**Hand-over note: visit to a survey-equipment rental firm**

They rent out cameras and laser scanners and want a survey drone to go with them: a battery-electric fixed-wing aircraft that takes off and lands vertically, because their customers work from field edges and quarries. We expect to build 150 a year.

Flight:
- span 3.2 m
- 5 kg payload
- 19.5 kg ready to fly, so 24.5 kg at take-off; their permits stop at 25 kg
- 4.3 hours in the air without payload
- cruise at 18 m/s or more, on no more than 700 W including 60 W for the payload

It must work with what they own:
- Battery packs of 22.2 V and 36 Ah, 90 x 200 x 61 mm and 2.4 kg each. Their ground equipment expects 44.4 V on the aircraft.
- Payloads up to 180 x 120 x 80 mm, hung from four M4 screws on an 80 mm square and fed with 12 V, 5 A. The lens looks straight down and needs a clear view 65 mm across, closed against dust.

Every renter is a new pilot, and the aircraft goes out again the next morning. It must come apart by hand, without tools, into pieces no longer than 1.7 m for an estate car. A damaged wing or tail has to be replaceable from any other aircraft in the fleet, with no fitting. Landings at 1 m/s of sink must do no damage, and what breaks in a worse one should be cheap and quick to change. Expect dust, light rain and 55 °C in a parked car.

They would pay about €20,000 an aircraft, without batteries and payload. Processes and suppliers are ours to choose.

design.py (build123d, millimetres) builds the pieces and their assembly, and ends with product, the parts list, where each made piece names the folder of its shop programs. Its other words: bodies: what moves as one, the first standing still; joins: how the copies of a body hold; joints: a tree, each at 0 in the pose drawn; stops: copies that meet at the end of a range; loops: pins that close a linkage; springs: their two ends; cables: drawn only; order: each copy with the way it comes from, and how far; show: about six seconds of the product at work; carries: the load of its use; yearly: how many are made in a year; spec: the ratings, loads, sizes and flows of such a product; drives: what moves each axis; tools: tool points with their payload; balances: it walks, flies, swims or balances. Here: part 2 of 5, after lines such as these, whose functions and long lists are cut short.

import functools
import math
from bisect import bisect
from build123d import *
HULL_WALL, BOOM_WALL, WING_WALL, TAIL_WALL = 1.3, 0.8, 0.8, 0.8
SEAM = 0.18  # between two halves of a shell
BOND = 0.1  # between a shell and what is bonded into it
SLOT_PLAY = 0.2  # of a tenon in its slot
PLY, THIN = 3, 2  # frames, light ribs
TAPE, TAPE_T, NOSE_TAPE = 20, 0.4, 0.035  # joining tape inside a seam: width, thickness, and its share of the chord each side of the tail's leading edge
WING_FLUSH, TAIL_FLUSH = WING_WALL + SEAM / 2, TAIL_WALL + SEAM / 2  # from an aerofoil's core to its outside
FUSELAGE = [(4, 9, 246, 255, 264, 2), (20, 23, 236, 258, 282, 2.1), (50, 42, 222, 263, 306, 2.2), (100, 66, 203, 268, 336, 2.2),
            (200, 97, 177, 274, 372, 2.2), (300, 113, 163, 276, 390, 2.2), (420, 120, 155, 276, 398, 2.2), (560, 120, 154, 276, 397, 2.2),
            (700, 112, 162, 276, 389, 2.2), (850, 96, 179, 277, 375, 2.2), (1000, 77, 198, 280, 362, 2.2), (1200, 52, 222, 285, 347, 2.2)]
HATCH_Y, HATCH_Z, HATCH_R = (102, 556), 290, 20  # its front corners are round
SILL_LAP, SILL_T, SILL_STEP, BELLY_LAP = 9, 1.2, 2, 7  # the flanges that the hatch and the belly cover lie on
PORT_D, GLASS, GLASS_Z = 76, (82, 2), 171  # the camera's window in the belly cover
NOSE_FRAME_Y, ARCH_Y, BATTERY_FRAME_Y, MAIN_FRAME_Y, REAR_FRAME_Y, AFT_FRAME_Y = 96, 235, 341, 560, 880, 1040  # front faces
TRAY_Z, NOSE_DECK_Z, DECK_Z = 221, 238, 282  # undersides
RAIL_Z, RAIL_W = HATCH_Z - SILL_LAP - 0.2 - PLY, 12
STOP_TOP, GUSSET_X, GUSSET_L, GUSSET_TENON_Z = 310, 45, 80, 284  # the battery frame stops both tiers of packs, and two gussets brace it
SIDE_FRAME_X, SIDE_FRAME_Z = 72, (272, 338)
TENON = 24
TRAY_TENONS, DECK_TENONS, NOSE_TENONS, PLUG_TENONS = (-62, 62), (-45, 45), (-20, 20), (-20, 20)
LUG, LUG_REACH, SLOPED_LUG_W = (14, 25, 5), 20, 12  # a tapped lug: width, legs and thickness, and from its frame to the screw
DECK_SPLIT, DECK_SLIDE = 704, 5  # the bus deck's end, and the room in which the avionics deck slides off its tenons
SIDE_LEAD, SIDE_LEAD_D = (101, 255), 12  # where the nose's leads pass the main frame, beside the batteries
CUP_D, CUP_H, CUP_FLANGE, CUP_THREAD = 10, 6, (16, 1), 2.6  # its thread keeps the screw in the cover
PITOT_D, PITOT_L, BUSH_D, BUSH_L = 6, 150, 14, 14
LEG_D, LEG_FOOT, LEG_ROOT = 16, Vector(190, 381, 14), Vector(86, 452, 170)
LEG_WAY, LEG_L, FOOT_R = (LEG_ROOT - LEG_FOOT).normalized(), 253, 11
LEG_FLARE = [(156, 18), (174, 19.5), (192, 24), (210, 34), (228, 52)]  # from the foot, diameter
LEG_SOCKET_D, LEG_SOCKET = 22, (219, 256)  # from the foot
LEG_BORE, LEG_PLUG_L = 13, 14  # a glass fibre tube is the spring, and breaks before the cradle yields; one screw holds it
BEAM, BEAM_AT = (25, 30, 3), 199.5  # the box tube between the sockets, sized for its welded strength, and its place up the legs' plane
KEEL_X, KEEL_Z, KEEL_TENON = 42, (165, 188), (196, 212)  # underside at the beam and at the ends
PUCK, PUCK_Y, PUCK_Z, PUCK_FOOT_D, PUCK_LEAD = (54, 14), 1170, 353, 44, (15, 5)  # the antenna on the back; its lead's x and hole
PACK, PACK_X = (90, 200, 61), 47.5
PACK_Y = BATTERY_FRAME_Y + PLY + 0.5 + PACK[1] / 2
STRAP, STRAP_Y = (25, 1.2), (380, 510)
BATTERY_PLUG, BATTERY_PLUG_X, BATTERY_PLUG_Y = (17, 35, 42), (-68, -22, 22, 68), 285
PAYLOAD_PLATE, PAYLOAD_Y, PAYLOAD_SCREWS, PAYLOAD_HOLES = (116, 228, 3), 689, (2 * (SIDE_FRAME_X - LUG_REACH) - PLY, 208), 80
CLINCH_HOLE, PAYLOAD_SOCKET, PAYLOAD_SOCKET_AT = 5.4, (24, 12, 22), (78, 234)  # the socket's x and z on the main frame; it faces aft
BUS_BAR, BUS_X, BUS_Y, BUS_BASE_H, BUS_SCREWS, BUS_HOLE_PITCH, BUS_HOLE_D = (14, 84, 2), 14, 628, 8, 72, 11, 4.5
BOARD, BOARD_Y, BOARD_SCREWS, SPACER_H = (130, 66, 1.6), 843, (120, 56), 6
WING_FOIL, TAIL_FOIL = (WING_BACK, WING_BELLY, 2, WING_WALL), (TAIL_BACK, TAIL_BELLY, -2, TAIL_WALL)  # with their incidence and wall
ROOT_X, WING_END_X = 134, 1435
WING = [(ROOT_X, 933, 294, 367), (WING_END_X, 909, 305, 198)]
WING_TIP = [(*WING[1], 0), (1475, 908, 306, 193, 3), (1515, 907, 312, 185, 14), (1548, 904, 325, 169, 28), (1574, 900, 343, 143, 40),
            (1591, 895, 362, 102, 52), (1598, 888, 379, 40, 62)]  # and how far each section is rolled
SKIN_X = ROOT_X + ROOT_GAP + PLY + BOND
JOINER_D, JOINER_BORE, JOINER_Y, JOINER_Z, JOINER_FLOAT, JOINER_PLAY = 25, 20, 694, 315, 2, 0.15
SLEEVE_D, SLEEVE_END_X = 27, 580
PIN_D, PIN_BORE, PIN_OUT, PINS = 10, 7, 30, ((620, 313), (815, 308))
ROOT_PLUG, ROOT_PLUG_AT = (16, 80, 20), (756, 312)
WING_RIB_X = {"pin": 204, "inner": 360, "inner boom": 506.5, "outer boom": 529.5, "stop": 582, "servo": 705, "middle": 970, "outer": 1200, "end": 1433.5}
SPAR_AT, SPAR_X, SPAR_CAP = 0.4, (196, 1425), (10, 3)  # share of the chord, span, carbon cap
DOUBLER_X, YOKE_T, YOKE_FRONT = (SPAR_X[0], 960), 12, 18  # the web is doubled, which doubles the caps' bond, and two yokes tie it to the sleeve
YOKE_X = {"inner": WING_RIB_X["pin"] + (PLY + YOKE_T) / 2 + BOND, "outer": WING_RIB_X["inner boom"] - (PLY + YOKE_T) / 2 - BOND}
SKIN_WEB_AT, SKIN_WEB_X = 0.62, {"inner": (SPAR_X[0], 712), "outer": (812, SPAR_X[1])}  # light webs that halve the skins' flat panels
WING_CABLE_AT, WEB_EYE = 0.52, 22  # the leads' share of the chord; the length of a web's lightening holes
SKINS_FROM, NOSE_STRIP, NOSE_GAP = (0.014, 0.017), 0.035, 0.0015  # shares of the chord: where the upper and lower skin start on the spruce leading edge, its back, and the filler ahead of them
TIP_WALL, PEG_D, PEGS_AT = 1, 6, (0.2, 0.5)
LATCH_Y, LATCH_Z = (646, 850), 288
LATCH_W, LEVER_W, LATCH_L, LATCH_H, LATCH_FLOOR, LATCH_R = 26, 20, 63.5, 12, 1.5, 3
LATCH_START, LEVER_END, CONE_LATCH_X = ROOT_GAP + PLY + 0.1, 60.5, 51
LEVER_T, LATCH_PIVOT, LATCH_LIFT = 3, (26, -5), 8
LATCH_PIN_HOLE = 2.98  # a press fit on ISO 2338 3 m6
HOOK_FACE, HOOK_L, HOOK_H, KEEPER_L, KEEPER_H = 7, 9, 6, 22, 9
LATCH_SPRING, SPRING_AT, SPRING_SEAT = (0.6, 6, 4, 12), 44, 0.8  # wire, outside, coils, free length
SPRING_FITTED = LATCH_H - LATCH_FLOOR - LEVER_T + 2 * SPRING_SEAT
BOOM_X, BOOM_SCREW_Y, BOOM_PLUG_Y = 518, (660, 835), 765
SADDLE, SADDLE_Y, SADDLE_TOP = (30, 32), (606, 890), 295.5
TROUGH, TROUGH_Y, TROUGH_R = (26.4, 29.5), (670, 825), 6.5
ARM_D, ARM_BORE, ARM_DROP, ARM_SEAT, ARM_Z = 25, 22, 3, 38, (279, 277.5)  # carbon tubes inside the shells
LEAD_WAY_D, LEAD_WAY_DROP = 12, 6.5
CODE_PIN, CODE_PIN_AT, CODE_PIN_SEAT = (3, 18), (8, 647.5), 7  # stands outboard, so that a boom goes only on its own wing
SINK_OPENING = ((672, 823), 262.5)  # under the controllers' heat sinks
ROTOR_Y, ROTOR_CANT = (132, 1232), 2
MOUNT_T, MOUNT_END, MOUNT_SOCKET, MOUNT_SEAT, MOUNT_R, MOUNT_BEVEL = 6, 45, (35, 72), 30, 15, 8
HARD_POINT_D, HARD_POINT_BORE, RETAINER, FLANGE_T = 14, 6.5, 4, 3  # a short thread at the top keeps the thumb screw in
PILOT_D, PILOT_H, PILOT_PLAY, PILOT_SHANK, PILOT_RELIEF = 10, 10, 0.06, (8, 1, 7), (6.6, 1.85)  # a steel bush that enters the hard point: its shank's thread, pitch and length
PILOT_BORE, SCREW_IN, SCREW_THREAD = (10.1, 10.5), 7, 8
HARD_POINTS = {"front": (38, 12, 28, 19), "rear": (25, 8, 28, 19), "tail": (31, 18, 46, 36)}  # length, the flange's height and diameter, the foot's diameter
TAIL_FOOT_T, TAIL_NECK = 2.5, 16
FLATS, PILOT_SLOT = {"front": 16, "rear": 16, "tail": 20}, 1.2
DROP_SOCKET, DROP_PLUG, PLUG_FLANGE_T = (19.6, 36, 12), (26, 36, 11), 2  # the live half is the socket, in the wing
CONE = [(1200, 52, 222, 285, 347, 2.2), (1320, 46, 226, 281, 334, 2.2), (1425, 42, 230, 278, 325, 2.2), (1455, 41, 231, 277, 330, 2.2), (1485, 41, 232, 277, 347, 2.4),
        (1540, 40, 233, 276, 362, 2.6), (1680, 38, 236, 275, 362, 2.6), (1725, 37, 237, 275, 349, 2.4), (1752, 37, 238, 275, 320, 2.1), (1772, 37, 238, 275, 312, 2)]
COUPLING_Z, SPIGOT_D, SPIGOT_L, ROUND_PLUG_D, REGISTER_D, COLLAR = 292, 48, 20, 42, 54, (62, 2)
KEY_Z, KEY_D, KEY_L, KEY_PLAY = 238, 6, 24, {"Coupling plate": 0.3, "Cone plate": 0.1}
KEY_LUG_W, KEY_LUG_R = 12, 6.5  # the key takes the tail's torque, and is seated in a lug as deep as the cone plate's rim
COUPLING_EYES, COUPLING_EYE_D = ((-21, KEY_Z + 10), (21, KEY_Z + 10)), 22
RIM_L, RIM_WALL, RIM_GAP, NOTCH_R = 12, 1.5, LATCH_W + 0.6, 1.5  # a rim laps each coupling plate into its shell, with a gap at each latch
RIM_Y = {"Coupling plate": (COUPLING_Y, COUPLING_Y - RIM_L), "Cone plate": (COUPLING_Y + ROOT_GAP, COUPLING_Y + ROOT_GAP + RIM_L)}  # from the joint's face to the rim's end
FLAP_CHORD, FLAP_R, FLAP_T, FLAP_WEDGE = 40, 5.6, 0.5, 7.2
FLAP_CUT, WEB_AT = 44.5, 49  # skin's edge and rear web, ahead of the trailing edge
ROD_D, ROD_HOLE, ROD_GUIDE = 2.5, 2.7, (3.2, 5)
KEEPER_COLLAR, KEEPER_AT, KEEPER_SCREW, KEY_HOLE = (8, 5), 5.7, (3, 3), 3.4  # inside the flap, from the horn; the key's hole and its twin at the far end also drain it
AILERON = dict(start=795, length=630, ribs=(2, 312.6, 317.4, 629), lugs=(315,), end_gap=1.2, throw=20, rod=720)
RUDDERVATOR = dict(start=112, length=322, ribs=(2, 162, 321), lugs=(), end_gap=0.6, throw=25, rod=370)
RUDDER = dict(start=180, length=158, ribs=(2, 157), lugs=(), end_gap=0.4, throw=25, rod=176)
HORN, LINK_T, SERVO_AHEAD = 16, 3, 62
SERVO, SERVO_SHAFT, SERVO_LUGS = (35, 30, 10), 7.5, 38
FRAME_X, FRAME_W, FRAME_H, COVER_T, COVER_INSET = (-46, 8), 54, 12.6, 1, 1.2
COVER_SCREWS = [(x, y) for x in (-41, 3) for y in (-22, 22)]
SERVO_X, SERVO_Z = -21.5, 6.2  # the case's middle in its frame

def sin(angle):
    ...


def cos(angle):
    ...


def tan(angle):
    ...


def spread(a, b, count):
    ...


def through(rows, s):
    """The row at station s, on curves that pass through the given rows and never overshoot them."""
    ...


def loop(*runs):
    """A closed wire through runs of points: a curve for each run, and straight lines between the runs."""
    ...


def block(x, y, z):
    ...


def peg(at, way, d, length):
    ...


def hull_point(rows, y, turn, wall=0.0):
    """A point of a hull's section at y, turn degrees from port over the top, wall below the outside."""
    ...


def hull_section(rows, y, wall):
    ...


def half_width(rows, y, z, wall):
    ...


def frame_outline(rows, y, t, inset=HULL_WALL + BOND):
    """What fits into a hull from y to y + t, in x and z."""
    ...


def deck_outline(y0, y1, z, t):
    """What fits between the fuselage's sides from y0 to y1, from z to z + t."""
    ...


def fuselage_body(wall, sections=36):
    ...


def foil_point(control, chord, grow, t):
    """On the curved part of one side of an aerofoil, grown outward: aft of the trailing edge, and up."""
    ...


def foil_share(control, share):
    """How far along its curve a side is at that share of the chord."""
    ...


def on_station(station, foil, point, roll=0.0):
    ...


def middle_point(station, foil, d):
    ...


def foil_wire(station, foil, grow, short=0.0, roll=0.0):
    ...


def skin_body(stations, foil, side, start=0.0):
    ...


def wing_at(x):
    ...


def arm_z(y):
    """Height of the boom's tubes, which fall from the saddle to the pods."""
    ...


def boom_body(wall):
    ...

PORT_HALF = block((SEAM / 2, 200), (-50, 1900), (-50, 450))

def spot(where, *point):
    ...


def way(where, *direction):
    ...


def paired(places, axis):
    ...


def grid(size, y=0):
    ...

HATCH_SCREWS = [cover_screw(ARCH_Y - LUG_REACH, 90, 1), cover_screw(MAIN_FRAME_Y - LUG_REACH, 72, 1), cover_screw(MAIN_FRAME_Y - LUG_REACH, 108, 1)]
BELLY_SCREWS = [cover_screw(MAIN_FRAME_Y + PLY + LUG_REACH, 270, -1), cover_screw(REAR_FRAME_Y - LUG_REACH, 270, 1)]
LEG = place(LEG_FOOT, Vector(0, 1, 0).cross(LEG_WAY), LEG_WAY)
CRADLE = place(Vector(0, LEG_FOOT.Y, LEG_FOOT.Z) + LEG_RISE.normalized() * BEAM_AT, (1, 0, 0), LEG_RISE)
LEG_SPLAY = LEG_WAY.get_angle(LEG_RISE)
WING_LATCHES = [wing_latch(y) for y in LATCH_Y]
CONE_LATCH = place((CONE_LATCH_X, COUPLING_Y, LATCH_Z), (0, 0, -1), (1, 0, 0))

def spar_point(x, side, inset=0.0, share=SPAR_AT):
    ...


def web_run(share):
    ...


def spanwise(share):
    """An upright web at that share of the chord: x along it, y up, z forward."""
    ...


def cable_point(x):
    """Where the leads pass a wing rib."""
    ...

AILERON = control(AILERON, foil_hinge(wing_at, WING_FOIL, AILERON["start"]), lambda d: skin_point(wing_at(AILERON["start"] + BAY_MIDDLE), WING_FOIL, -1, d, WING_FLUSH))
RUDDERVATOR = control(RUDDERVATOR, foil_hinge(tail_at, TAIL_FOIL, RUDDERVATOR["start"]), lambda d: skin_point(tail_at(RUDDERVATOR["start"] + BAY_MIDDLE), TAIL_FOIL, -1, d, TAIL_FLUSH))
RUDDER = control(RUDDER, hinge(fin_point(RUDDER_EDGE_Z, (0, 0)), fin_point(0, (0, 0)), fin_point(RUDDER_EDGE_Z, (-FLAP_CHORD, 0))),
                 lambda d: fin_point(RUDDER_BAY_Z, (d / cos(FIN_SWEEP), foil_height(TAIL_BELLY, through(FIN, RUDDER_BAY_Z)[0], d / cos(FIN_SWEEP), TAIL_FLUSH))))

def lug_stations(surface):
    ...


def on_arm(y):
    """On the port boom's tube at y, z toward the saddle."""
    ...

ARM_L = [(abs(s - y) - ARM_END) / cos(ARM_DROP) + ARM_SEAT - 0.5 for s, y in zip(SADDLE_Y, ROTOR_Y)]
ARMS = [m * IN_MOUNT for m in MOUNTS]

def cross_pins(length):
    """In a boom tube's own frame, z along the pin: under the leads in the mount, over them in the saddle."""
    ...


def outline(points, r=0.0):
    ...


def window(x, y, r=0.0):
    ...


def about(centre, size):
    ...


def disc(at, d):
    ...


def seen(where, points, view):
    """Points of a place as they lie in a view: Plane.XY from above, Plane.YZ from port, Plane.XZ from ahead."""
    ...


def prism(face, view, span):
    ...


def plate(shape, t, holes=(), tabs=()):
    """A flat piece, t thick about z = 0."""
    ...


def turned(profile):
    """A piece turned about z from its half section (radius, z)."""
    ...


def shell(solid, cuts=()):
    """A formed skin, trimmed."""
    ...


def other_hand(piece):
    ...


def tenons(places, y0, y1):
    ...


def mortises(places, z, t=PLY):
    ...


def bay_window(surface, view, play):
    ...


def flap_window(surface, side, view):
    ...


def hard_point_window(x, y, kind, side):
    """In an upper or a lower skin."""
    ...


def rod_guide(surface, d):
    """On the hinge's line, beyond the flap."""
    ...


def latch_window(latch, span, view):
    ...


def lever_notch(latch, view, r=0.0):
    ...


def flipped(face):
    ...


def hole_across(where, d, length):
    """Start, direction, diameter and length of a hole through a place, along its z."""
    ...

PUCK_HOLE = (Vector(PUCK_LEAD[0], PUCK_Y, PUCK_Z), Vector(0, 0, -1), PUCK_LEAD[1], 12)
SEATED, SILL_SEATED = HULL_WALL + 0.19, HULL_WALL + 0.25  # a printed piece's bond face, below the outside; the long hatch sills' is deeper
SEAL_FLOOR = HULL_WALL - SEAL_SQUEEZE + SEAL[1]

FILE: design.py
def make_window_frame():
    (d, t), up = GLASS, (0, 0, 1)
    with BuildPart() as frame:
        add(fuselage_body(SEATED) & peg((0, PAYLOAD_Y, 150), up, d + 6, GLASS_Z + t + 0.5 - 150))
        add(peg((0, PAYLOAD_Y, 150), up, PORT_D + 0.4, 50), mode=Mode.SUBTRACT)
        add(peg((0, PAYLOAD_Y, GLASS_Z), up, d + 0.6, 10), mode=Mode.SUBTRACT)
    return frame.part


def make_antenna_foot():
    with BuildPart() as foot:
        add(peg((0, PUCK_Y, PUCK_Z), (0, 0, -1), PUCK_FOOT_D, 20))
        add(fuselage_body(-BOND), mode=Mode.SUBTRACT)
        add(peg(*PUCK_HOLE), mode=Mode.SUBTRACT)
    return foot.part


def tape_notch(y, turn):
    """In a frame's edge, where the joining tape runs through."""
    z = hull_point(FUSELAGE, y, turn).Z
    return window(about(0, TAPE + 1.6), about(z, 30)) - frame_outline(FUSELAGE, y, PLY, HULL_WALL + 2 * BOND + TAPE_T)


def keel_mortises():
    return [window(about(x, THIN + SLOT_PLAY), (KEEL_TENON[0] - SLOT_PLAY / 2, KEEL_TENON[1] + SLOT_PLAY / 2)) for x in (-KEEL_X, KEEL_X)]


def side_leads():
    return [disc((s * SIDE_LEAD[0], SIDE_LEAD[1]), SIDE_LEAD_D) for s in (1, -1)]


SIDE_TENON_Z = 302


def side_mortises():
    return [window(about(x, PLY + SLOT_PLAY), about(SIDE_TENON_Z, TENON + SLOT_PLAY)) for x in (-SIDE_FRAME_X, SIDE_FRAME_X)]


def make_nose_frame():
    return plate(frame_outline(FUSELAGE, NOSE_FRAME_Y, PLY), PLY, [*mortises(NOSE_TENONS, NOSE_DECK_Z), disc((0, 282), 66), tape_notch(NOSE_FRAME_Y, 270)])


def make_arch_frame():
    opening = frame_outline(FUSELAGE, ARCH_Y, PLY, 22) & window((-150, 150), (NOSE_DECK_Z + 12, 440))
    seal = window((-150, 150), (HATCH_Z + SILL_STEP, HATCH_Z + SILL_LAP)) - frame_outline(FUSELAGE, ARCH_Y, PLY, SEAL_FLOOR)
    holes = [*mortises(NOSE_TENONS, NOSE_DECK_Z), *mortises(TRAY_TENONS, TRAY_Z), opening, window((-36, 36), (186, 211), 10), tape_notch(ARCH_Y, 270), seal]
    return plate(frame_outline(FUSELAGE, ARCH_Y, PLY), PLY, holes)


def make_battery_frame():  # the packs stop against it, and the keels bear in it; the lower packs' leads drop into its notch
    edge = PACK_X + PACK[0] / 2
    shape = frame_outline(FUSELAGE, BATTERY_FRAME_Y, PLY) & window((-150, 150), (100, RAIL_Z - 0.1))
    windows = [window((-36, 36), (266, 330), 6), window((-30, 30), (168, 211), 12), window((-28, 28), (234, 256), 8), *(disc((s * 70, z), 26) for s in (1, -1) for z in (248, 286))]
    gussets = [window(about(x, PLY + SLOT_PLAY), about(GUSSET_TENON_Z, TENON + SLOT_PLAY)) for x in (-GUSSET_X, GUSSET_X)]
    holes = [*mortises(TRAY_TENONS, TRAY_Z), *mortises(PLUG_TENONS, TRAY_Z), *keel_mortises(), *gussets, *windows, *side_leads(), tape_notch(BATTERY_FRAME_Y, 270)]
    return plate(shape, PLY, holes, [window((-edge, edge), (RAIL_Z - 20, STOP_TOP), 6)])


def make_battery_gusset():
    y, z = BATTERY_FRAME_Y, TRAY_Z + PLY
    shape = outline([(y - GUSSET_L, z), (y, z), (y, STOP_TOP), (y - 8, STOP_TOP), (y - GUSSET_L, z + 8)])
    return plate(shape, PLY, [disc((y - 24, z + 25), 28)], [window((y - 1, y + PLY), about(GUSSET_TENON_Z, TENON))])


def make_main_frame():  # the batteries' pads lie against it
    windows = [window((-56, 56), (294, 366), 14), window((-60, 60), (235, 271), 12), window((-32, 32), (186, 211), 10)]
    holes = [*mortises(TRAY_TENONS, TRAY_Z), *mortises(DECK_TENONS, DECK_Z), *side_mortises(), *keel_mortises(), *windows, *side_leads()]
    return plate(frame_outline(FUSELAGE, MAIN_FRAME_Y, PLY), PLY, holes)


def make_rear_frame():
    windows = [window((-52, 52), (294, 342), 14), window((-52, 52), (216, 271), 18)]
    return plate(frame_outline(FUSELAGE, REAR_FRAME_Y, PLY), PLY, [*mortises(DECK_TENONS, DECK_Z - 0.1, PLY + 0.3), *side_mortises(), *windows, tape_notch(REAR_FRAME_Y, 90)])


def make_aft_frame():
    return plate(frame_outline(FUSELAGE, AFT_FRAME_Y, PLY), PLY, [frame_outline(FUSELAGE, AFT_FRAME_Y, PLY, 17), tape_notch(AFT_FRAME_Y, 90), tape_notch(AFT_FRAME_Y, 270)])


def make_nose_deck():
    y0, y1 = NOSE_FRAME_Y + PLY, ARCH_Y
    return plate(deck_outline(y0, y1, NOSE_DECK_Z, PLY), PLY, [window((-20, 24), (154, 222), 10), window((-50, -20), (114, 150), 10)], tenons(NOSE_TENONS, y0, y1))


def make_battery_tray():
    y0, y1, edge = BATTERY_FRAME_Y + PLY, MAIN_FRAME_Y, PACK_X + PACK[0] / 2 + STRAP[1] / 2
    slots = [window(about(x, w), about(y, STRAP[0] + 2), 1) for y in STRAP_Y for x, w in ((-edge, 3), (0, 7), (edge, 3))]
    vents = [window(about(x, w), about(PACK_Y, 84), 10) for x, w in ((-70, 32), (0, 60), (70, 32))]
    x, y, _ = LEG_FOOT + LEG_WAY * ((TRAY_Z + PLY / 2 - LEG_FOOT.Z) / LEG_WAY.Z)
    keys = [window(about(s * (x + 4), 22), about(y, 14), 6) for s in (1, -1)]  # the way to the legs' screws
    return plate(deck_outline(y0, y1, TRAY_Z, PLY), PLY, slots + vents + keys, tenons(TRAY_TENONS, y0, y1))


def make_plug_deck():
    y0, y1 = ARCH_Y + PLY, BATTERY_FRAME_Y
    plugs = [window(about(x, BATTERY_PLUG[0] + 0.3), about(BATTERY_PLUG_Y, BATTERY_PLUG[1] + 0.3)) for x in BATTERY_PLUG_X]
    ends = [*(window(about(x, TENON), (y0 - PLY, y0 + 1)) for x in TRAY_TENONS), *(window(about(x, TENON), (y1 - 1, y1 + PLY)) for x in PLUG_TENONS)]
    return plate(window(about(0, 172), (y0, y1)), PLY, [*plugs, window((-34, 34), (y0 + 7, y0 + 23), 7), window((-34, 34), (y1 - 31, y1 - 9), 8)], ends)


def make_hatch_rail():
    edge = [(min(half_width(FUSELAGE, y, h, SEATED) for h in (RAIL_Z, RAIL_Z + PLY)), y) for y in spread(ARCH_Y + PLY + 0.1, MAIN_FRAME_Y - 0.1, 9)]
    return plate(Face(loop(edge, [(x - RAIL_W, y) for x, y in edge[::-1]])), PLY)


def make_side_frame():
    (z0, z1), y0, y1 = SIDE_FRAME_Z, MAIN_FRAME_Y + PLY, REAR_FRAME_Y
    shape = outline([(y0, z0), (y1, z0), (y1, z1 - 12), (y1 - 90, z1), (y0, z1)])
    holes = [disc((JOINER_Y, JOINER_Z), SLEEVE_D + 0.2), window((718, 780), (294, 326), 10), window((585, 662), (300, 326), 12), window((812, 862), (299, 317), 8)]
    return plate(shape, PLY, holes, [window((y0 - PLY, y1 + PLY), about(SIDE_TENON_Z, TENON))])


def make_bus_deck():
    y0 = MAIN_FRAME_Y + PLY
    holes = [*(disc(p, 4.5) for p in grid(PAYLOAD_SCREWS, PAYLOAD_Y)[:2]), *(disc(p, 10) for p in PAYLOAD_NUTS[:2]), window((-22, 22), (y0 - 5, y0 + 12), 4)]
    return plate(window(about(0, 2 * SIDE_FRAME_X - PLY - 0.2), (y0, DECK_SPLIT)), PLY, holes, tenons(DECK_TENONS, y0, y0))


def make_avionics_deck():  # it comes out through the belly with the autopilot and the board
    y1 = REAR_FRAME_Y
    holes = [disc(p, 4.5) for p in grid(PAYLOAD_SCREWS, PAYLOAD_Y)[2:]] + [disc(p, 3.4) for p in grid(BOARD_SCREWS, BOARD_Y)] + [disc(p, 10) for p in PAYLOAD_NUTS[2:]]
    holes += [window((-48, 48), about(BOARD_Y, 50), 12), *(window(about(x, 30), (742, 780), 10) for x in (-44, 44))]
    tongues = [window(about(x, TENON - 0.6), (y1 - PLY, y1 + PLY)) for x in DECK_TENONS]
    return plate(window(about(0, 2 * SIDE_FRAME_X - PLY - 1.4), (DECK_SPLIT + DECK_SLIDE, y1 - 0.5)), PLY, holes, tongues)


PAYLOAD_TAPS = grid((PAYLOAD_HOLES, PAYLOAD_HOLES))
PAYLOAD_NUTS = [(x, PAYLOAD_Y + y) for x, y in PAYLOAD_TAPS]


def make_payload_plate():
    width, length, t = PAYLOAD_PLATE
    windows = [window(about(0, w), about(y, l), 10) for y, w, l in ((-77, 74, 56), (0, 66, 82), (77, 74, 56))]
    return plate(window(about(0, width), about(0, length), 8), t, [*windows, *(disc(p, 4.5) for p in grid(PAYLOAD_SCREWS)), *(disc(p, CLINCH_HOLE) for p in PAYLOAD_TAPS)])


def make_cover_lug():
    """Its face y = 0 is bonded to a frame; the screw enters from z = 0."""
    w, leg, t = LUG
    with BuildPart() as lug:
        with BuildSketch(Plane.YZ):
            Polygon((0, 0), (leg, 0), (leg, t), (t, t), (t, leg), (0, leg), align=None)
        extrude(amount=w / 2, both=True)
        with Locations((0, LUG_REACH, t)):
            Hole(2, t)
    return lug.part


SLOPED_LUGS = {"Hatch lug": (HATCH_SCREWS[0], ARCH_Y), "Front belly lug": (BELLY_SCREWS[0], MAIN_FRAME_Y + PLY), "Rear belly lug": (BELLY_SCREWS[1], REAR_FRAME_Y)}


def sloped_lug_hole(name):
    """Where its thread starts, and its direction."""
    screw = SLOPED_LUGS[name][0]
    (_, y, z), (_, v, w) = spot(screw, 0, 0, -CUP_H), way(screw, 0, 0, -1)
    return Vector(y, z, 0), Vector(v, w, 0)


def sloped_lug(name):
    """A lug on the middle line, whose seat leans with the skin."""
    (screw, face), (_, leg, t), (seat, inward) = SLOPED_LUGS[name], LUG, sloped_lug_hole(name)
    along = Vector(*tuple(way(screw, 0, 1, 0))[1:], 0)
    tip, back = seat - along * (leg - LUG_REACH), face - math.copysign(t, along.X)
    corner, knee = (p + along * ((y - p.X) / along.X) for p, y in ((tip, face), (tip + inward * t, back)))
    end = corner.Y + math.copysign(leg - 3, inward.Y)
    with BuildPart() as lug:
        add(plate(outline([tip, corner, (face, end), (back, end), knee, tip + inward * t]), SLOPED_LUG_W))
        add(peg(seat - inward, inward, 4, t + 2), mode=Mode.SUBTRACT)
    return lug.part


def make_hatch_lug():
    return sloped_lug("Hatch lug")


def make_front_belly_lug():
    return sloped_lug("Front belly lug")


def make_rear_belly_lug():
    return sloped_lug("Rear belly lug")


CUP_LIFT = 0.25  # the bond line under its flange
CUP_TOP = CUP_LIFT + CUP_FLANGE[1]


def make_screw_cup():
    """Its flange lies on the outside of the cover, z = 0."""
    r, flange, c, thread_end = CUP_D / 2, CUP_FLANGE[0] / 2, 0.4, CUP_TOP - CUP_THREAD
    return turned([(2.25, -CUP_H), (r - c, -CUP_H), (r, c - CUP_H), (r, CUP_LIFT), (flange, CUP_LIFT), (flange, CUP_TOP - c), (flange - c, CUP_TOP), (2, CUP_TOP), (2, thread_end), (2.25, thread_end)])


def make_nose_bush():
    bore, r, head = PITOT_D / 2 + 0.05, FUSELAGE[0][1], 7
    return turned([(bore, -BUSH_L), (BUSH_D / 2 - 0.5, -BUSH_L), (BUSH_D / 2, 0.5 - BUSH_L), (BUSH_D / 2, 0), (r, 0), (r, 0.8), (bore + 1, head), (bore, head)])


def make_leg_socket():  # from its mouth
    r, bore, length, floor = LEG_SOCKET_D / 2 - 0.05, LEG_D / 2, LEG_SOCKET[1] - LEG_SOCKET[0], LEG_L - LEG_SOCKET[0]
    return turned([(bore, 0), (r - 0.5, 0), (r, 0.5), (r, length - 0.5), (r - 0.5, length), (2.25, length), (2.25, floor), (bore, floor)])


def make_leg_plug():  # bonded in the leg's top, and tapped M4
    r, c = LEG_BORE / 2 - BOND, 0.5
    return turned([(2, 0), (r - c, 0), (r, c), (r, LEG_PLUG_L - c), (r - c, LEG_PLUG_L), (2, LEG_PLUG_L)])


BEAM_HALF = LEG_FOOT.X - BEAM_AT * tan(LEG_SPLAY) - 6.5  # to its mitres, short of the sockets' axes


def beam_copes():
    """Where the sockets are notched into the beam's ends."""
    return [(spot(at, 0, 0, LEG_SOCKET[0] - 12), way(at, 0, 0, 1), LEG_SOCKET_D, 56) for at in (CRADLE.inverse() * leg for leg in paired([LEG], "x"))]


def make_leg_beam():
    (w, h, wall), lean = BEAM, BEAM[1] * tan(LEG_SPLAY)
    with BuildPart() as beam:
        with BuildSketch(Plane.YZ):
            Rectangle(w, h)
            Rectangle(w - 2 * wall, h - 2 * wall, mode=Mode.SUBTRACT)
        extrude(amount=BEAM_HALF + lean, both=True)
        add(prism(outline([(-BEAM_HALF - lean, -h), (BEAM_HALF + lean, -h), (BEAM_HALF - lean, h), (lean - BEAM_HALF, h)]), Plane.XZ, (-w, w)), mode=Mode.INTERSECT)
        for cope in beam_copes():
            add(peg(*cope), mode=Mode.SUBTRACT)
    return beam.part


def make_keel():  # takes the legs' pitching moment to two frames
    y0, y1, top, (low, end), y = BATTERY_FRAME_Y + PLY, MAIN_FRAME_Y, TRAY_Z - BOND, KEEL_Z, CRADLE.position.Y
    shape = outline([(y0, top), (y0, end), (y - 25, low), (y + 15, low), (y1, end), (y1, top)])
    beam = outline(seen(CRADLE, [(0, i * (BEAM[0] / 2 + 0.1), j * (BEAM[1] / 2 + 0.1)) for i, j in ((1, 1), (-1, 1), (-1, -1), (1, -1))], Plane.YZ))
    straps = [window(about(at, STRAP[0] + 3), (TRAY_Z - 2, TRAY_Z + 2)) for at in STRAP_Y]
    eyes = [window(about(at, 34), (193, 211), 8.9) for at in (372, 414, 530)]
    return plate(shape, THIN, [beam, *straps, *eyes], [window((y0 - PLY, y0 + 1), KEEL_TENON), window((y1 - 1, y1 + PLY), KEEL_TENON)])


@functools.cache
def make_left_leg_fairing():
    with BuildPart() as fairing:
        add(Solid.make_loft([Wire.make_circle(d / 2, Plane(LEG * Pos(0, 0, s))) for s, d in LEG_FLARE]))
        add(fuselage_body(-BOND), mode=Mode.SUBTRACT)
        add(peg(LEG_FOOT, LEG_WAY, LEG_D + 0.1, LEG_L), mode=Mode.SUBTRACT)
    return fairing.part


def make_right_leg_fairing():
    return other_hand(make_left_leg_fairing())


def make_root_rib():
    y, z = ROOT_PLUG_AT
    shape = Plane.YZ.to_local_coords(Face(foil_wire((0, *WING[0][1:]), WING_FOIL, WING_FLUSH)))
    holes = [disc((JOINER_Y, JOINER_Z), SLEEVE_D + 0.2), *(disc(p, PIN_D + 0.2) for p in PINS), window(about(y, ROOT_PLUG[1] + 0.3), about(z, ROOT_PLUG[0] + 0.3), 2)]
    return plate(shape, PLY, holes + [lever_notch(latch, Plane.YZ) for latch in WING_LATCHES])


def rim_inside(rows, span):
    return frame_outline(rows, span[0], span[1] - span[0], HULL_WALL + BOND + RIM_WALL)


def rim_inside_lug(rows, span):
    """The inside of the cone plate's rim, from whose bottom the key's lug stands up."""
    with BuildSketch() as pocket:
        add(rim_inside(rows, span))
        SlotCenterPoint((0, KEY_Z - KEY_LUG_W), (0, KEY_Z), KEY_LUG_W, mode=Mode.SUBTRACT)
        fillet([v for v in pocket.vertices(Select.LAST) if v.Y < KEY_Z - KEY_LUG_R and abs(v.X) > KEY_D / 2], KEY_LUG_R)
    return pocket.face()


def joint_plate(rows, span, inside, key_play):
    """A plate whose rim follows the shell's taper; keepers and latch bodies bear on its back."""
    face, end = span
    back, beyond = face + math.copysign(PLY, end - face), end + math.copysign(1, end - face)
    notch = lever_notch(CONE_LATCH, Plane.XZ, NOTCH_R)
    holes = [disc((0, COUPLING_Z), REGISTER_D + 0.2), disc((0, KEY_Z), KEY_D + key_play), notch, flipped(notch), *(disc(p, COUPLING_EYE_D) for p in COUPLING_EYES)]
    with BuildPart() as ring:
        add(Solid.make_loft([hull_section(rows, y, HULL_WALL + BOND) for y in span]))
        for pocket in (inside(rows, span), window((-70, 70), about(LATCH_Z, RIM_GAP))):
            add(prism(pocket, Plane.XZ, (-back, -beyond)), mode=Mode.SUBTRACT)
        add([prism(hole, Plane.XZ, about(-face, 2 * RIM_L + 2)) for hole in holes], mode=Mode.SUBTRACT)
    return ring.part


def make_coupling_plate():
    return joint_plate(FUSELAGE, RIM_Y["Coupling plate"], rim_inside, KEY_PLAY["Coupling plate"])


def make_cone_plate():
    return joint_plate(CONE, RIM_Y["Cone plate"], rim_inside_lug, KEY_PLAY["Cone plate"])


def make_coupling_socket():
    """From the joint (z = 0) into the fuselage."""
    r, bore, plug, (collar, t), floor, end = REGISTER_D / 2, SPIGOT_D / 2, ROUND_PLUG_D / 2, (COLLAR[0] / 2, COLLAR[1]), SPIGOT_L + 0.5, SPIGOT_L + 6
    return turned([(bore + 1, 0), (r - 0.3, 0), (r, 0.3), (r, PLY), (collar, PLY), (collar, PLY + t), (r - 1, PLY + t), (r - 1, end - 0.3), (r - 1.3, end), (plug, end), (plug, floor), (bore, floor), (bore, 1)])


def make_coupling_spigot():
    """From the joint (z = 0) into the cone; the spigot points the other way."""
    r, shaft, plug, (collar, t) = REGISTER_D / 2, SPIGOT_D / 2 - 0.04, ROUND_PLUG_D / 2, (COLLAR[0] / 2, COLLAR[1])
    return turned([(plug, -SPIGOT_L), (shaft - 1, -SPIGOT_L), (shaft, 1 - SPIGOT_L), (shaft, 0), (r - 0.3, 0), (r, 0.3), (r, PLY), (collar, PLY), (collar, PLY + t), (plug, PLY + t)])


BUS_HOLES = [BUS_HOLE_PITCH * (k - 2.5) for k in range(6)]


def make_bus_bar():
    w, l, t = BUS_BAR
    return plate(window(about(0, w), about(0, l), 2), t, [*(disc((0, y), BUS_HOLE_D) for y in BUS_HOLES), *(disc((0, y), 3.2) for y in about(0, BUS_SCREWS))])


def make_bus_base():
    w, l = 2 * BUS_X + BUS_BAR[0] + 4, BUS_BAR[1] + 4
    with BuildPart() as base:
        with BuildSketch():
            RectangleRounded(w, l, 3)
        extrude(amount=BUS_BASE_H)
        with BuildSketch(Plane.XY.offset(BUS_BASE_H)):  # barrier between the poles
            Rectangle(3, l)
        extrude(amount=5)
        with BuildSketch(Plane.XY.offset(BUS_BASE_H)):  # room for the soldered ends
            with GridLocations(2 * BUS_X, 0, 2, 1):
                RectangleRounded(9, 5 * BUS_HOLE_PITCH + 7, 3)
        extrude(amount=-5, mode=Mode.SUBTRACT)
        with BuildSketch():
            with GridLocations(2 * BUS_X, BUS_SCREWS, 2, 2):
                Circle(1.15)
        extrude(amount=BUS_BASE_H, mode=Mode.SUBTRACT)
    return base.part


def make_power_board():
    w, l, t = BOARD
    with BuildPart() as board:
        with BuildSketch():
            RectangleRounded(w, l, 3)
            with GridLocations(*BOARD_SCREWS, 2, 2):
                Circle(1.6, mode=Mode.SUBTRACT)
        extrude(amount=t)
    return board.part


# ================================================================ Latch: y from the joint into the module, z out of the skin
LEVER_POCKET = (LATCH_START + 4, LEVER_END + 0.8)
LEVER_BOSS, LEVER_HEEL = (8, 8.5), 4
HEEL_H = (LATCH_H - LATCH_FLOOR + LATCH_PIVOT[1] - (LEVER_END - LATCH_PIVOT[0]) * sin(LATCH_LIFT)) / cos(LATCH_LIFT) - LATCH_PIVOT[1]
HOOK_BACK, HOOK_RAMP, SEAT_D = -HOOK_FACE - 0.15, 4, LATCH_SPRING[1] + 0.6


def make_latch_body():
    with BuildPart() as body:
        add(prism(window(about(0, LATCH_W), (LATCH_START, LATCH_L), LATCH_R), Plane.XY, (-LATCH_H, 0)))
        add(prism(window(about(0, LEVER_W + 0.4), LEVER_POCKET, LATCH_R), Plane.XY, (LATCH_FLOOR - LATCH_H, 0)), mode=Mode.SUBTRACT)
        add(block(about(0, LEVER_W + 0.4), (0, 15), (-LEVER_T, 0)), mode=Mode.SUBTRACT)
        with Locations((0, SPRING_AT, LATCH_FLOOR - LATCH_H)):
            Cylinder(SEAT_D / 2, 2 * SPRING_SEAT, mode=Mode.SUBTRACT)
        with Locations((0, *LATCH_PIVOT)):
            Cylinder(LATCH_PIN_HOLE / 2, LATCH_W, rotation=(0, 90, 0), mode=Mode.SUBTRACT)
    return body.part


def make_latch_lever():
    nose, (boss0, boss1) = -HOOK_FACE - HOOK_L, about(LATCH_PIVOT[0], LEVER_BOSS[0])
    with BuildPart() as lever:
        with BuildSketch(Plane.YZ):
            Polygon((nose, 0), (nose, HOOK_RAMP - HOOK_H), (nose + HOOK_RAMP, -HOOK_H), (HOOK_BACK, -HOOK_H), (HOOK_BACK, -LEVER_T), (boss0, -LEVER_T), (boss0, -LEVER_BOSS[1]), (boss1, -LEVER_BOSS[1]),
                    (boss1, -LEVER_T), (LEVER_END - LEVER_HEEL, -LEVER_T), (LEVER_END - LEVER_HEEL, -HEEL_H), (LEVER_END, -HEEL_H), (LEVER_END, 0), align=None)
            with Locations(LATCH_PIVOT):
                Circle(1.55, mode=Mode.SUBTRACT)
        extrude(amount=LEVER_W / 2, both=True)
        add(prism(window(about(0, LEVER_W), (nose, LEVER_END), LATCH_R), Plane.XY, (-LATCH_H, 0)), mode=Mode.INTERSECT)
        with Locations((0, SPRING_AT, -LEVER_T)):
            Cylinder(SEAT_D / 2, 2 * SPRING_SEAT, mode=Mode.SUBTRACT)
    return lever.part

def make_latch_keeper():
    groove = -HOOK_FACE - HOOK_L - 1
    with BuildPart() as keeper:
        add(prism(window(about(0, LATCH_W), (-KEEPER_L, -PLY - 0.1), LATCH_R), Plane.XY, (-KEEPER_H, 0)))
        add(block(about(0, LATCH_W), (groove, 0), (-LEVER_T - 0.3, 0)), mode=Mode.SUBTRACT)
        add(block(about(0, LATCH_W), (groove, -HOOK_FACE), (-HOOK_H - 1, 0)), mode=Mode.SUBTRACT)
    return keeper.part


def make_latch_spring():
    wire, d = LATCH_SPRING[:2]
    return make_tube(d, d - 2 * wire, SPRING_FITTED)


# ================================================================ Wing
def wing_windows(side):
    """Seen from above."""
    holes = [hard_point_window(BOOM_X, y, kind, side) for y, kind in zip(BOOM_SCREW_Y, ("front", "rear"))] + [flap_window(AILERON, side, Plane.XY)]
    if side > 0:
        return holes + [latch_window(latch, (-10, LATCH_L + 0.3), Plane.XY) for latch in WING_LATCHES]
    return holes + [bay_window(AILERON, Plane.XY, 0.14), window(about(BOOM_X, DROP_SOCKET[0] + 0.8), about(BOOM_PLUG_Y, DROP_SOCKET[1] + 0.8), 2),
                    disc((BOOM_X + CODE_PIN_AT[0], CODE_PIN_AT[1]), CODE_PIN[0] + 1.6)]


SKIN_STATIONS = [wing_at(SKIN_X), wing_at(WING_END_X)]


@functools.cache
def wing_skin(side):
    return shell(skin_body(SKIN_STATIONS, WING_FOIL, side, SKINS_FROM[side < 0]), [prism(f, Plane.XY, (250, 380)) for f in wing_windows(side)])


def make_left_upper_wing_skin():
    return wing_skin(1)


def make_left_lower_wing_skin():
    return wing_skin(-1)


def make_right_upper_wing_skin():
    return other_hand(wing_skin(1))


def make_right_lower_wing_skin():
    return other_hand(wing_skin(-1))


def rib_outline(at, foil, x, t, short, grow=-0.02):
    """What fits between two skins at both faces of a rib, behind the wing's leading edge or the tail's nose tape."""
    inner, outer, nose = at(x - t / 2), at(x + t / 2), NOSE_STRIP + 0.001 if foil is WING_FOIL else NOSE_TAPE
    station = (0, *at(x)[1:3], outer[3] - abs(outer[1] - inner[1]))
    return Plane.YZ.to_local_coords(Face(foil_wire(station, foil, grow - abs(outer[2] - inner[2]) / 2, 12))) & window((station[1] - (1 - nose) * station[3], station[1] - short), (200, 500))


def flange_slot(y, z0, kind):
    """For a hard point's flange, between its flats."""
    return window(about(y, FLATS[kind] + SLOT_PLAY), about(z0 + HARD_POINTS[kind][1] + FLANGE_T / 2, FLANGE_T + SLOT_PLAY))


def cap_notches(x, t=PLY):
    top, bottom = (spar_point(x, side, SPAR_CAP[1] + 0.35 + 0.01 * (t - PLY)) for side in (1, -1))
    return [window(about(top.Y, SPAR_CAP[0] + 0.7 + 0.06 * (t - PLY)), span) for span in ((top.Z, top.Z + 9), (bottom.Z - 9, bottom.Z))]


def half_lap(x, share, t, more=0.0):
    """In a rib, from its top, for a web; more: for the doubler behind it."""
    top, bottom = (spar_point(x, side, 0, share) for side in (1, -1))
    return window((top.Y - t / 2 - 0.25, top.Y + t / 2 + 0.25 + more), ((top.Z + bottom.Z) / 2 - 0.1, top.Z + 3))


def peg_points(station, foil):
    return [middle_point(station, foil, (u - 1) * station[3]) for u in PEGS_AT]


def wing_rib(name):
    x = WING_RIB_X[name]
    station, holes = wing_at(x), []
    if name == "end":
        holes += [disc((p.Y, p.Z), PEG_D + 0.3) for p in peg_points(wing_at(WING_END_X), WING_FOIL)]
    else:
        holes += [*cap_notches(x), half_lap(x, SPAR_AT, PLY, (PLY + BOND) * (x < DOUBLER_X[1])), half_lap(x, SKIN_WEB_AT, THIN)]
        lead = cable_point(x)
        low, high = about(lead.Z, 0.034 * station[3])
        holes.append(window(about(lead.Y, 0.1 * station[3]), (SADDLE_TOP + DROP_SOCKET[2] if name == "inner boom" else low, high), 0.014 * station[3]))
    if x < SLEEVE_END_X:
        holes.append(disc((JOINER_Y, JOINER_Z), SLEEVE_D + 0.2))
    if name not in ("pin", "stop", "end") and "boom" not in name:
        eye = middle_point(station, WING_FOIL, (-0.82 if x < SLEEVE_END_X else -0.77) * station[3])
        holes.append(window(about(eye.Y, 0.15 * station[3]), about(eye.Z, 0.055 * station[3]), 0.025 * station[3]))
    if name == "pin":
        holes += [disc(p, PIN_D + 0.2) for p in PINS]
    if "boom" in name:
        holes += [flange_slot(y, SADDLE_TOP, kind) for y, kind in zip(BOOM_SCREW_Y, ("front", "rear"))]
    return plate(rib_outline(wing_at, WING_FOIL, x, PLY, WEB_AT + 1.5 if x > AILERON["start"] else 14), PLY, holes)


def make_pin_rib():
    return wing_rib("pin")


def make_inner_rib():
    return wing_rib("inner")


def make_inner_boom_rib():
    return wing_rib("inner boom")


def make_outer_boom_rib():
    return wing_rib("outer boom")


def make_stop_rib():  # the joiner ends against it
    return wing_rib("stop")


def make_servo_rib():
    return wing_rib("servo")


def make_middle_rib():
    return wing_rib("middle")


def make_outer_rib():
    return wing_rib("outer")


def make_end_rib():
    return wing_rib("end")


def wing_web(share, span, t, insets, light_from=WING_END_X):
    """A web along the wing, half-lapped with the ribs; insets: from the upper and the lower skin. It has lightening holes outboard of light_from."""
    along = lambda x: (x - SPAR_X[0]) * web_run(share).length / web_run(share).X
    z = lambda x, side, inset=0.0: spar_point(x, side, inset, share).Z
    middle, depth = (lambda x: (z(x, 1) + z(x, -1)) / 2), (lambda x: z(x, 1, insets[0]) - z(x, -1, insets[1]))
    shape = outline([(along(x), z(x, side, insets[side < 0])) for x, side in zip((*span, *span[::-1]), (-1, -1, 1, 1))])
    laps = [x for x in WING_RIB_X.values() if span[0] < x < span[1]]
    eyes = [x for x in range(max(span[0], light_from) + WEB_EYE, span[1] - WEB_EYE, WEB_EYE + 10) if all(abs(x - lap) > WEB_EYE / 2 + 8 for lap in laps)]
    holes = [window(about(along(x), WEB_EYE), about(middle(x), depth(x) / 2), depth(x) / 4 - 0.1) for x in eyes]
    return plate(shape, t, holes + [window(about(along(x), PLY + 0.5), (280, middle(x) + 0.1)) for x in laps])


def make_spar_web():
    return wing_web(SPAR_AT, SPAR_X, PLY, (SPAR_CAP[1] + 0.15, SPAR_CAP[1] + 0.15), WING_RIB_X["middle"])


DOUBLER = spanwise(SPAR_AT) * Pos((PLY + BOND) * web_run(SPAR_AT).Y / web_run(SPAR_AT).X, 0, -PLY - BOND)


def make_spar_doubler():
    return wing_web(SPAR_AT, DOUBLER_X, PLY, (SPAR_CAP[1] + 0.3, SPAR_CAP[1] + 0.15), SLEEVE_END_X)


def make_inner_skin_web():
    return wing_web(SKIN_WEB_AT, SKIN_WEB_X["inner"], THIN, (0.08, 0), 0)


def make_outer_skin_web():
    return wing_web(SKIN_WEB_AT, SKIN_WEB_X["outer"], THIN, (0.08, 0), 0)


def spar_yoke(x):
    """A shear block round the sleeve, between the caps and against the web."""
    web = spar_point(x - YOKE_T / 2, 1).Y - PLY / 2 - 0.05
    shape = rib_outline(wing_at, WING_FOIL, x, YOKE_T, 14) & window((JOINER_Y - YOKE_FRONT, web), (200, 500))
    notches = cap_notches(x, YOKE_T)
    reliefs = [disc((n.bounding_box().min.X + 1, z), 3.2) for n, z in zip(notches, (notches[0].bounding_box().min.Y + 1, notches[1].bounding_box().max.Y - 1))]  # for the cutter
    return plate(shape, YOKE_T, [*notches, *reliefs, disc((JOINER_Y, JOINER_Z), SLEEVE_D + 0.2)])


def make_inner_spar_yoke():
    return spar_yoke(YOKE_X["inner"])


def make_outer_spar_yoke():
    return spar_yoke(YOKE_X["outer"])


def strip_runs(station):
    """The leading edge's section: the lower skin's seat, the bare nose, and the upper skin's seat."""
    seats, noses, chord = [], [], station[3]
    for control, start in zip(WING_FOIL[:2], SKINS_FROM):
        seat = [foil_point(control, chord, 0, t) for t in spread(foil_share(control, start - NOSE_GAP), foil_share(control, NOSE_STRIP + 0.004), 6)]
        end = through([(abs(foil_point(control, chord, WING_FLUSH, t)[1]), t) for t in spread(0, 0.4, 41)], abs(seat[0][1]))[0]
        seats.append(seat), noses.append([foil_point(control, chord, WING_FLUSH, t) for t in spread(0, end, 7)])
    return [[on_station(station, WING_FOIL, p) for p in line] for line in (seats[1][::-1], noses[1][:0:-1] + noses[0], seats[0])]


STRIP_ENDS = [Vector(x, y - (1 - NOSE_STRIP) * chord, z + chord * sin(WING_FOIL[2])) for x, y, z, chord in SKIN_STATIONS]
STRIP_RUN = Vector(*tuple(STRIP_ENDS[1] - STRIP_ENDS[0])[:2], 0)
STRIP = Plane(STRIP_ENDS[0], STRIP_RUN, STRIP_RUN.cross(Vector(0, 0, 1)))  # its back: x along the span, y up, z forward


@functools.cache
def make_left_leading_edge():
    with BuildPart() as strip:
        add(Solid.make_loft([loop(*([STRIP.to_local_coords(p) for p in line] for line in strip_runs(station))) for station in SKIN_STATIONS]))
        split(bisect_by=Plane.XY)
    return strip.part


def make_right_leading_edge():
    return other_hand(make_left_leading_edge())


WEB_HALF = 5.6


def rear_web(surface, span, half):
    """The web ahead of a control surface, from span[0] to span[1] along its hinge; half(x) is its half height."""
    edge = [(x, min(half(x), WEB_HALF)) for x in spread(*span, 7)]
    edge = [p for k, p in enumerate(edge) if k in (0, 6) or min(q[1] for q in edge[k - 1:k + 2]) < WEB_HALF]
    return plate(outline(edge + [(x, -h) for x, h in edge[::-1]]), THIN, [window(about(x, THIN + SLOT_PLAY), about(0, 4 + SLOT_PLAY)) for x in lug_stations(surface)])


def make_aileron_web():
    return rear_web(AILERON, (WING_RIB_X["servo"] + PLY / 2 + 1.3 - AILERON["start"], WING_END_X + 0.5 - AILERON["start"]), lambda x: WEB_HALF)


def foil_tip(rows, foil, surface, nose=0.0):
    """A hollow tip with a closed root, two hollow pegs that drain it, and a guide for the hinge rod, which opens underneath."""
    root, flush = (rows[0][0] + BOND, *rows[0][1:]), foil[3] + SEAM / 2
    stations = [(x, *through(rows, x)) for x in spread(root[0], rows[1][0], 3)[:2]] + rows[1:]
    inside = [(root[0] + TIP_WALL + 0.2, *through(rows, root[0] + TIP_WALL + 0.2))] + stations[1:-2]
    with BuildPart() as tip:
        add(Solid.make_loft([foil_wire(s[:4], foil, flush, 0, s[4] * (k > 0)) for k, s in enumerate(stations)]))
        add(Solid.make_loft([foil_wire((*s[:3], s[3] - nose), foil, flush - TIP_WALL - 0.1, 6, s[4] * (k > 0)) for k, s in enumerate(inside)]).cut(rod_guide(surface, ROD_GUIDE[1])), mode=Mode.SUBTRACT)
        add(rod_guide(surface, ROD_GUIDE[0]), mode=Mode.SUBTRACT)
        for p in peg_points(rows[0][:4], foil):
            add(peg(p + Vector(1, 0, 0), (-1, 0, 0), PEG_D, 7))
            add(peg(p + Vector(3, 0, 0), (-1, 0, 0), PEG_D - 2.4, 10), mode=Mode.SUBTRACT)
    return tip.part


@functools.cache
def make_left_wing_tip():
    return foil_tip(WING_TIP, WING_FOIL, AILERON)


def make_right_wing_tip():
    return other_hand(make_left_wing_tip())


PIN_L = PIN_OUT + WING_RIB_X["pin"] + PLY / 2 + 0.5 - ROOT_X


def make_incidence_pin():
    r, bore = PIN_D / 2, PIN_BORE / 2
    return turned([(bore, 0), (r - 0.5, 0), (r, 0.5), (r, PIN_L - 6), (bore + 0.5, PIN_L), (bore, PIN_L)])


def hard_point_blank(kind):
    """From its foot. The tail's has a broad foot against roll, and a neck above it."""
    (length, z, flange, foot), r, c = HARD_POINTS[kind], HARD_POINT_D / 2, 0.5
    pilot, bore, top = PILOT_BORE[0] / 2, HARD_POINT_BORE / 2, length - RETAINER
    waist = [(foot / 2, TAIL_FOOT_T), (TAIL_NECK / 2, TAIL_FOOT_T), (TAIL_NECK / 2, z)] if kind == "tail" else [(foot / 2, z)]
    return turned([(pilot, 0), (foot / 2 - c, 0), (foot / 2, c), *waist, (flange / 2, z), (flange / 2, z + FLANGE_T), (r, z + FLANGE_T), (r, length - c), (r - c, length),
                   (2.5, length), (2.5, top), (bore, top), (bore, PILOT_BORE[1]), (pilot, PILOT_BORE[1])])


def hard_point(kind, slotted):
    with BuildPart() as point:
        add(hard_point_blank(kind))
        add(block((-30, 30), about(0, FLATS[kind]), (-1, 50)), mode=Mode.INTERSECT)
        if slotted:
            with BuildSketch():
                SlotCenterToCenter(PILOT_SLOT, PILOT_BORE[0], rotation=90)
            extrude(amount=PILOT_BORE[1], mode=Mode.SUBTRACT)
    return point.part


PILOT_THREAD = SCREW_IN + 2


def pilot_bush(relief=True):
    """Its shoulder is z = 0. It is run in on an M5 mandrel, with thread lock; the thumb screw's hole is blind."""
    r, (d, _, length), (neck, w), drill = (PILOT_D - PILOT_PLAY) / 2, PILOT_SHANK, PILOT_RELIEF, PILOT_H - PILOT_THREAD - 1.5
    run_out = [(d / 2, -w), (neck / 2, -w), (neck / 2, 0)] if relief else [(d / 2, 0)]
    return turned([(0, -length), (d / 2 - 0.7, -length), (d / 2, 0.7 - length), *run_out, (r, 0), (r, PILOT_H - 2), (r - 1.2, PILOT_H),
                   (2.5, PILOT_H), (2.5, PILOT_H - PILOT_THREAD), (2.1, PILOT_H - PILOT_THREAD), (2.1, drill), (0, drill - 2.1 / tan(59))])


def make_pilot_bush():
    return pilot_bush()


def make_front_hard_point():
    return hard_point("front", False)


def make_rear_hard_point():
    return hard_point("rear", True)


def make_front_tail_hard_point():
    return hard_point("tail", False)


def make_rear_tail_hard_point():
    return hard_point("tail", True)


# ================================================================ Control surfaces and their servos
FLAP_LEG = (FLAP_CHORD - FLAP_R * sin(FLAP_WEDGE)) / cos(FLAP_WEDGE)


def teardrop(r, leg):
    """A round nose about the hinge, and two legs toward the trailing edge."""
    touch = [Vector(r * sin(FLAP_WEDGE), s * r * cos(FLAP_WEDGE)) for s in (1, -1)]
    ends = [p + Vector(cos(FLAP_WEDGE), -s * sin(FLAP_WEDGE)) * leg for p, s in zip(touch, (1, -1))]
    return [Edge.make_line(ends[0], touch[0]), Edge.make_three_point_arc(touch[0], (-r, 0), touch[1]), Edge.make_line(touch[1], ends[1])], ends


def drop_face(r, leg):
    edges, ends = teardrop(r, leg)
    return Face(Wire([*edges, Edge.make_line(*ends[::-1])]))


FLAP_START, NOTCH_W, NOTCH_BACK = THIN / 2 + 0.1, THIN + 1.2, 5


def flap_skin(surface):
    """Centred on its length, which lies along x."""
    (outer, a), (inner, b), length = teardrop(FLAP_R, FLAP_LEG), teardrop(FLAP_R - FLAP_T, FLAP_LEG), surface["length"] - FLAP_START
    with BuildPart() as skin:
        add(prism(Face(Wire([*outer, *inner, *(Edge.make_line(p, q) for p, q in zip(a, b))])), Plane.YZ, about(0, length)))
        for _ in surface["lugs"]:
            add(block(about(0, NOTCH_W), (-10, NOTCH_BACK), (-10, 10)), mode=Mode.SUBTRACT)
        for x in about(0, length - 2 * (KEEPER_AT - FLAP_START)):
            add(peg((x, 0, 0), (0, 0, -1), KEY_HOLE, 2 * FLAP_R), mode=Mode.SUBTRACT)
    return skin.part


def make_aileron_skin():
    return flap_skin(AILERON)


def make_ruddervator_skin():
    return flap_skin(RUDDERVATOR)


def make_rudder_skin():
    return flap_skin(RUDDER)


def make_flap_rib():
    return plate(drop_face(FLAP_R - FLAP_T - 0.1, 31), THIN, [disc((0, 0), ROD_HOLE)])


def make_control_horn():
    arm = outline([(-0.5, -3), (-0.8, -9), (-2.6, 1.8 - HORN), (2.4, -2 - HORN), (15, -3)])
    return plate(drop_face(FLAP_R, FLAP_LEG - 4), THIN, [disc((0, 0), ROD_HOLE), disc((0, -HORN), 2)], [arm, disc((0, -HORN), 6.4)])


def make_hinge_lug():
    web = FLAP_CHORD - WEB_AT + THIN / 2
    return plate(window((web, 0), (-3, 3)), THIN, [disc((0, 0), ROD_HOLE)], [disc((0, 0), 6), window((web - THIN, web + 1), (-2, 2))])


ROD_OUT = 5.5  # before the horn's middle


def hinge_rod(surface):
    with BuildPart() as rod:
        Cylinder(ROD_D / 2, surface["rod"] + ROD_OUT, rotation=(0, 90, 0))
    return rod.part


def make_aileron_hinge_rod():
    return hinge_rod(AILERON)


def make_ruddervator_hinge_rod():
    return hinge_rod(RUDDERVATOR)


def make_rudder_hinge_rod():
    return hinge_rod(RUDDER)


LUG_T, ARM_ROOM = 1.6, 17
SERVO_SCREWS = [(SERVO_X, y) for y in about(0, SERVO_LUGS)]


def make_servo_frame():
    floor = SERVO_Z + SERVO[2] / 2 + 0.2
    with BuildPart() as frame:
        add(prism(window(FRAME_X, about(0, FRAME_W), 4), Plane.XY, (0, FRAME_H)))
        add(prism(window((FRAME_X[0] + COVER_INSET, FRAME_X[1] - COVER_INSET), about(0, FRAME_W - 2 * COVER_INSET), 3), Plane.XY, (0, COVER_T)), mode=Mode.SUBTRACT)
        add(block((SERVO_X - SERVO[0] / 2 - 0.2, FRAME_X[1] - 2), about(0, SERVO[1] + 0.4), (0, floor)), mode=Mode.SUBTRACT)
        add(block(about(SERVO_X, 22), about(0, SERVO_LUGS + 10), (0, SERVO_Z + LUG_T / 2)), mode=Mode.SUBTRACT)
        add(block((FRAME_X[0], SERVO_X), about(0, 7), (COVER_T + 1.5, FRAME_H)), mode=Mode.SUBTRACT)  # the lead's way
        add(block((-36, 2), about(0, 22), (0, FRAME_H)), mode=Mode.SUBTRACT)
        with BuildSketch():
            with Locations(*COVER_SCREWS, *SERVO_SCREWS):
                Circle(0.85)
        extrude(amount=FRAME_H, mode=Mode.SUBTRACT)
    return frame.part


def make_servo_cover():
    shape = window((FRAME_X[0] + COVER_INSET + 0.2, FRAME_X[1] - COVER_INSET - 0.2), about(0, FRAME_W - 2 * COVER_INSET - 0.4), 3)
    return plate(shape, COVER_T, [*(disc(p, 2.4) for p in COVER_SCREWS), window((-2, FRAME_X[1]), about(0, 2 * ARM_ROOM), 1.5)])


# ================================================================ Boom, about its own upright plane
def boom_windows():
    """Seen from the side: the seat of the wing, and the openings for the motors and the heat sinks."""
    station, low = wing_at(BOOM_X - SADDLE[0]), SADDLE_TOP - 0.2
    nose = station[1] - station[3] - 2.5
    seat = outline([(nose, 340), (nose, low + 8), (nose + 4, low + 3.5), (nose + 14, low), (960, low), (960, 340)], 5)
    return [seat, *(Face(Wire.make_ellipse(MOUNT_END + 9, 17, Plane((y, arm_z(y) - 33, 0)))) for y in ROTOR_Y), window(SINK_OPENING[0], (240, SINK_OPENING[1]), 5)]


@functools.cache
def make_left_boom_shell():
    return shell(boom_body(0).cut(boom_body(BOOM_WALL)) & PORT_HALF, [prism(f, Plane.YZ, (-5, 60)) for f in boom_windows()])


def make_right_boom_shell():
    return other_hand(make_left_boom_shell())


def saddle_bores():
    """Each tube's socket, and the leads' way on into the trough: start, direction, diameter, depth."""
    bores = []
    for y, inner in zip(SADDLE_Y, TROUGH_Y):
        end = Pos(-BOOM_X, 0, 0) * on_arm(y)
        bores += [(end.position, way(end, 0, 0, 1), ARM_D, ARM_SEAT), (end.position - Vector(0, 0, LEAD_WAY_DROP), way(end, 0, 0, 1), LEAD_WAY_D, abs(inner - y) + 4)]
    return bores


SADDLE_THREAD = PILOT_SHANK[2] + 1.6
SADDLE_TAPS = [(Vector(0, y, SADDLE_TOP), Vector(0, 0, -1), PILOT_SHANK[0] - PILOT_SHANK[1], SADDLE_THREAD + 1.6) for y in BOOM_SCREW_Y]
CODE_PIN_HOLE = (Vector(*CODE_PIN_AT, SADDLE_TOP), Vector(0, 0, -1), LATCH_PIN_HOLE, CODE_PIN_SEAT)


def saddle_pin_holes():
    """They lean by the rotors' cant, which the pinned tubes pass on to the mounts."""
    return [hole_across(Pos(-BOOM_X, 0, 0) * arm * cross_pins(length)[1], LATCH_PIN_HOLE, SADDLE[0] + 1) for arm, length in zip(ARMS, ARM_L)]
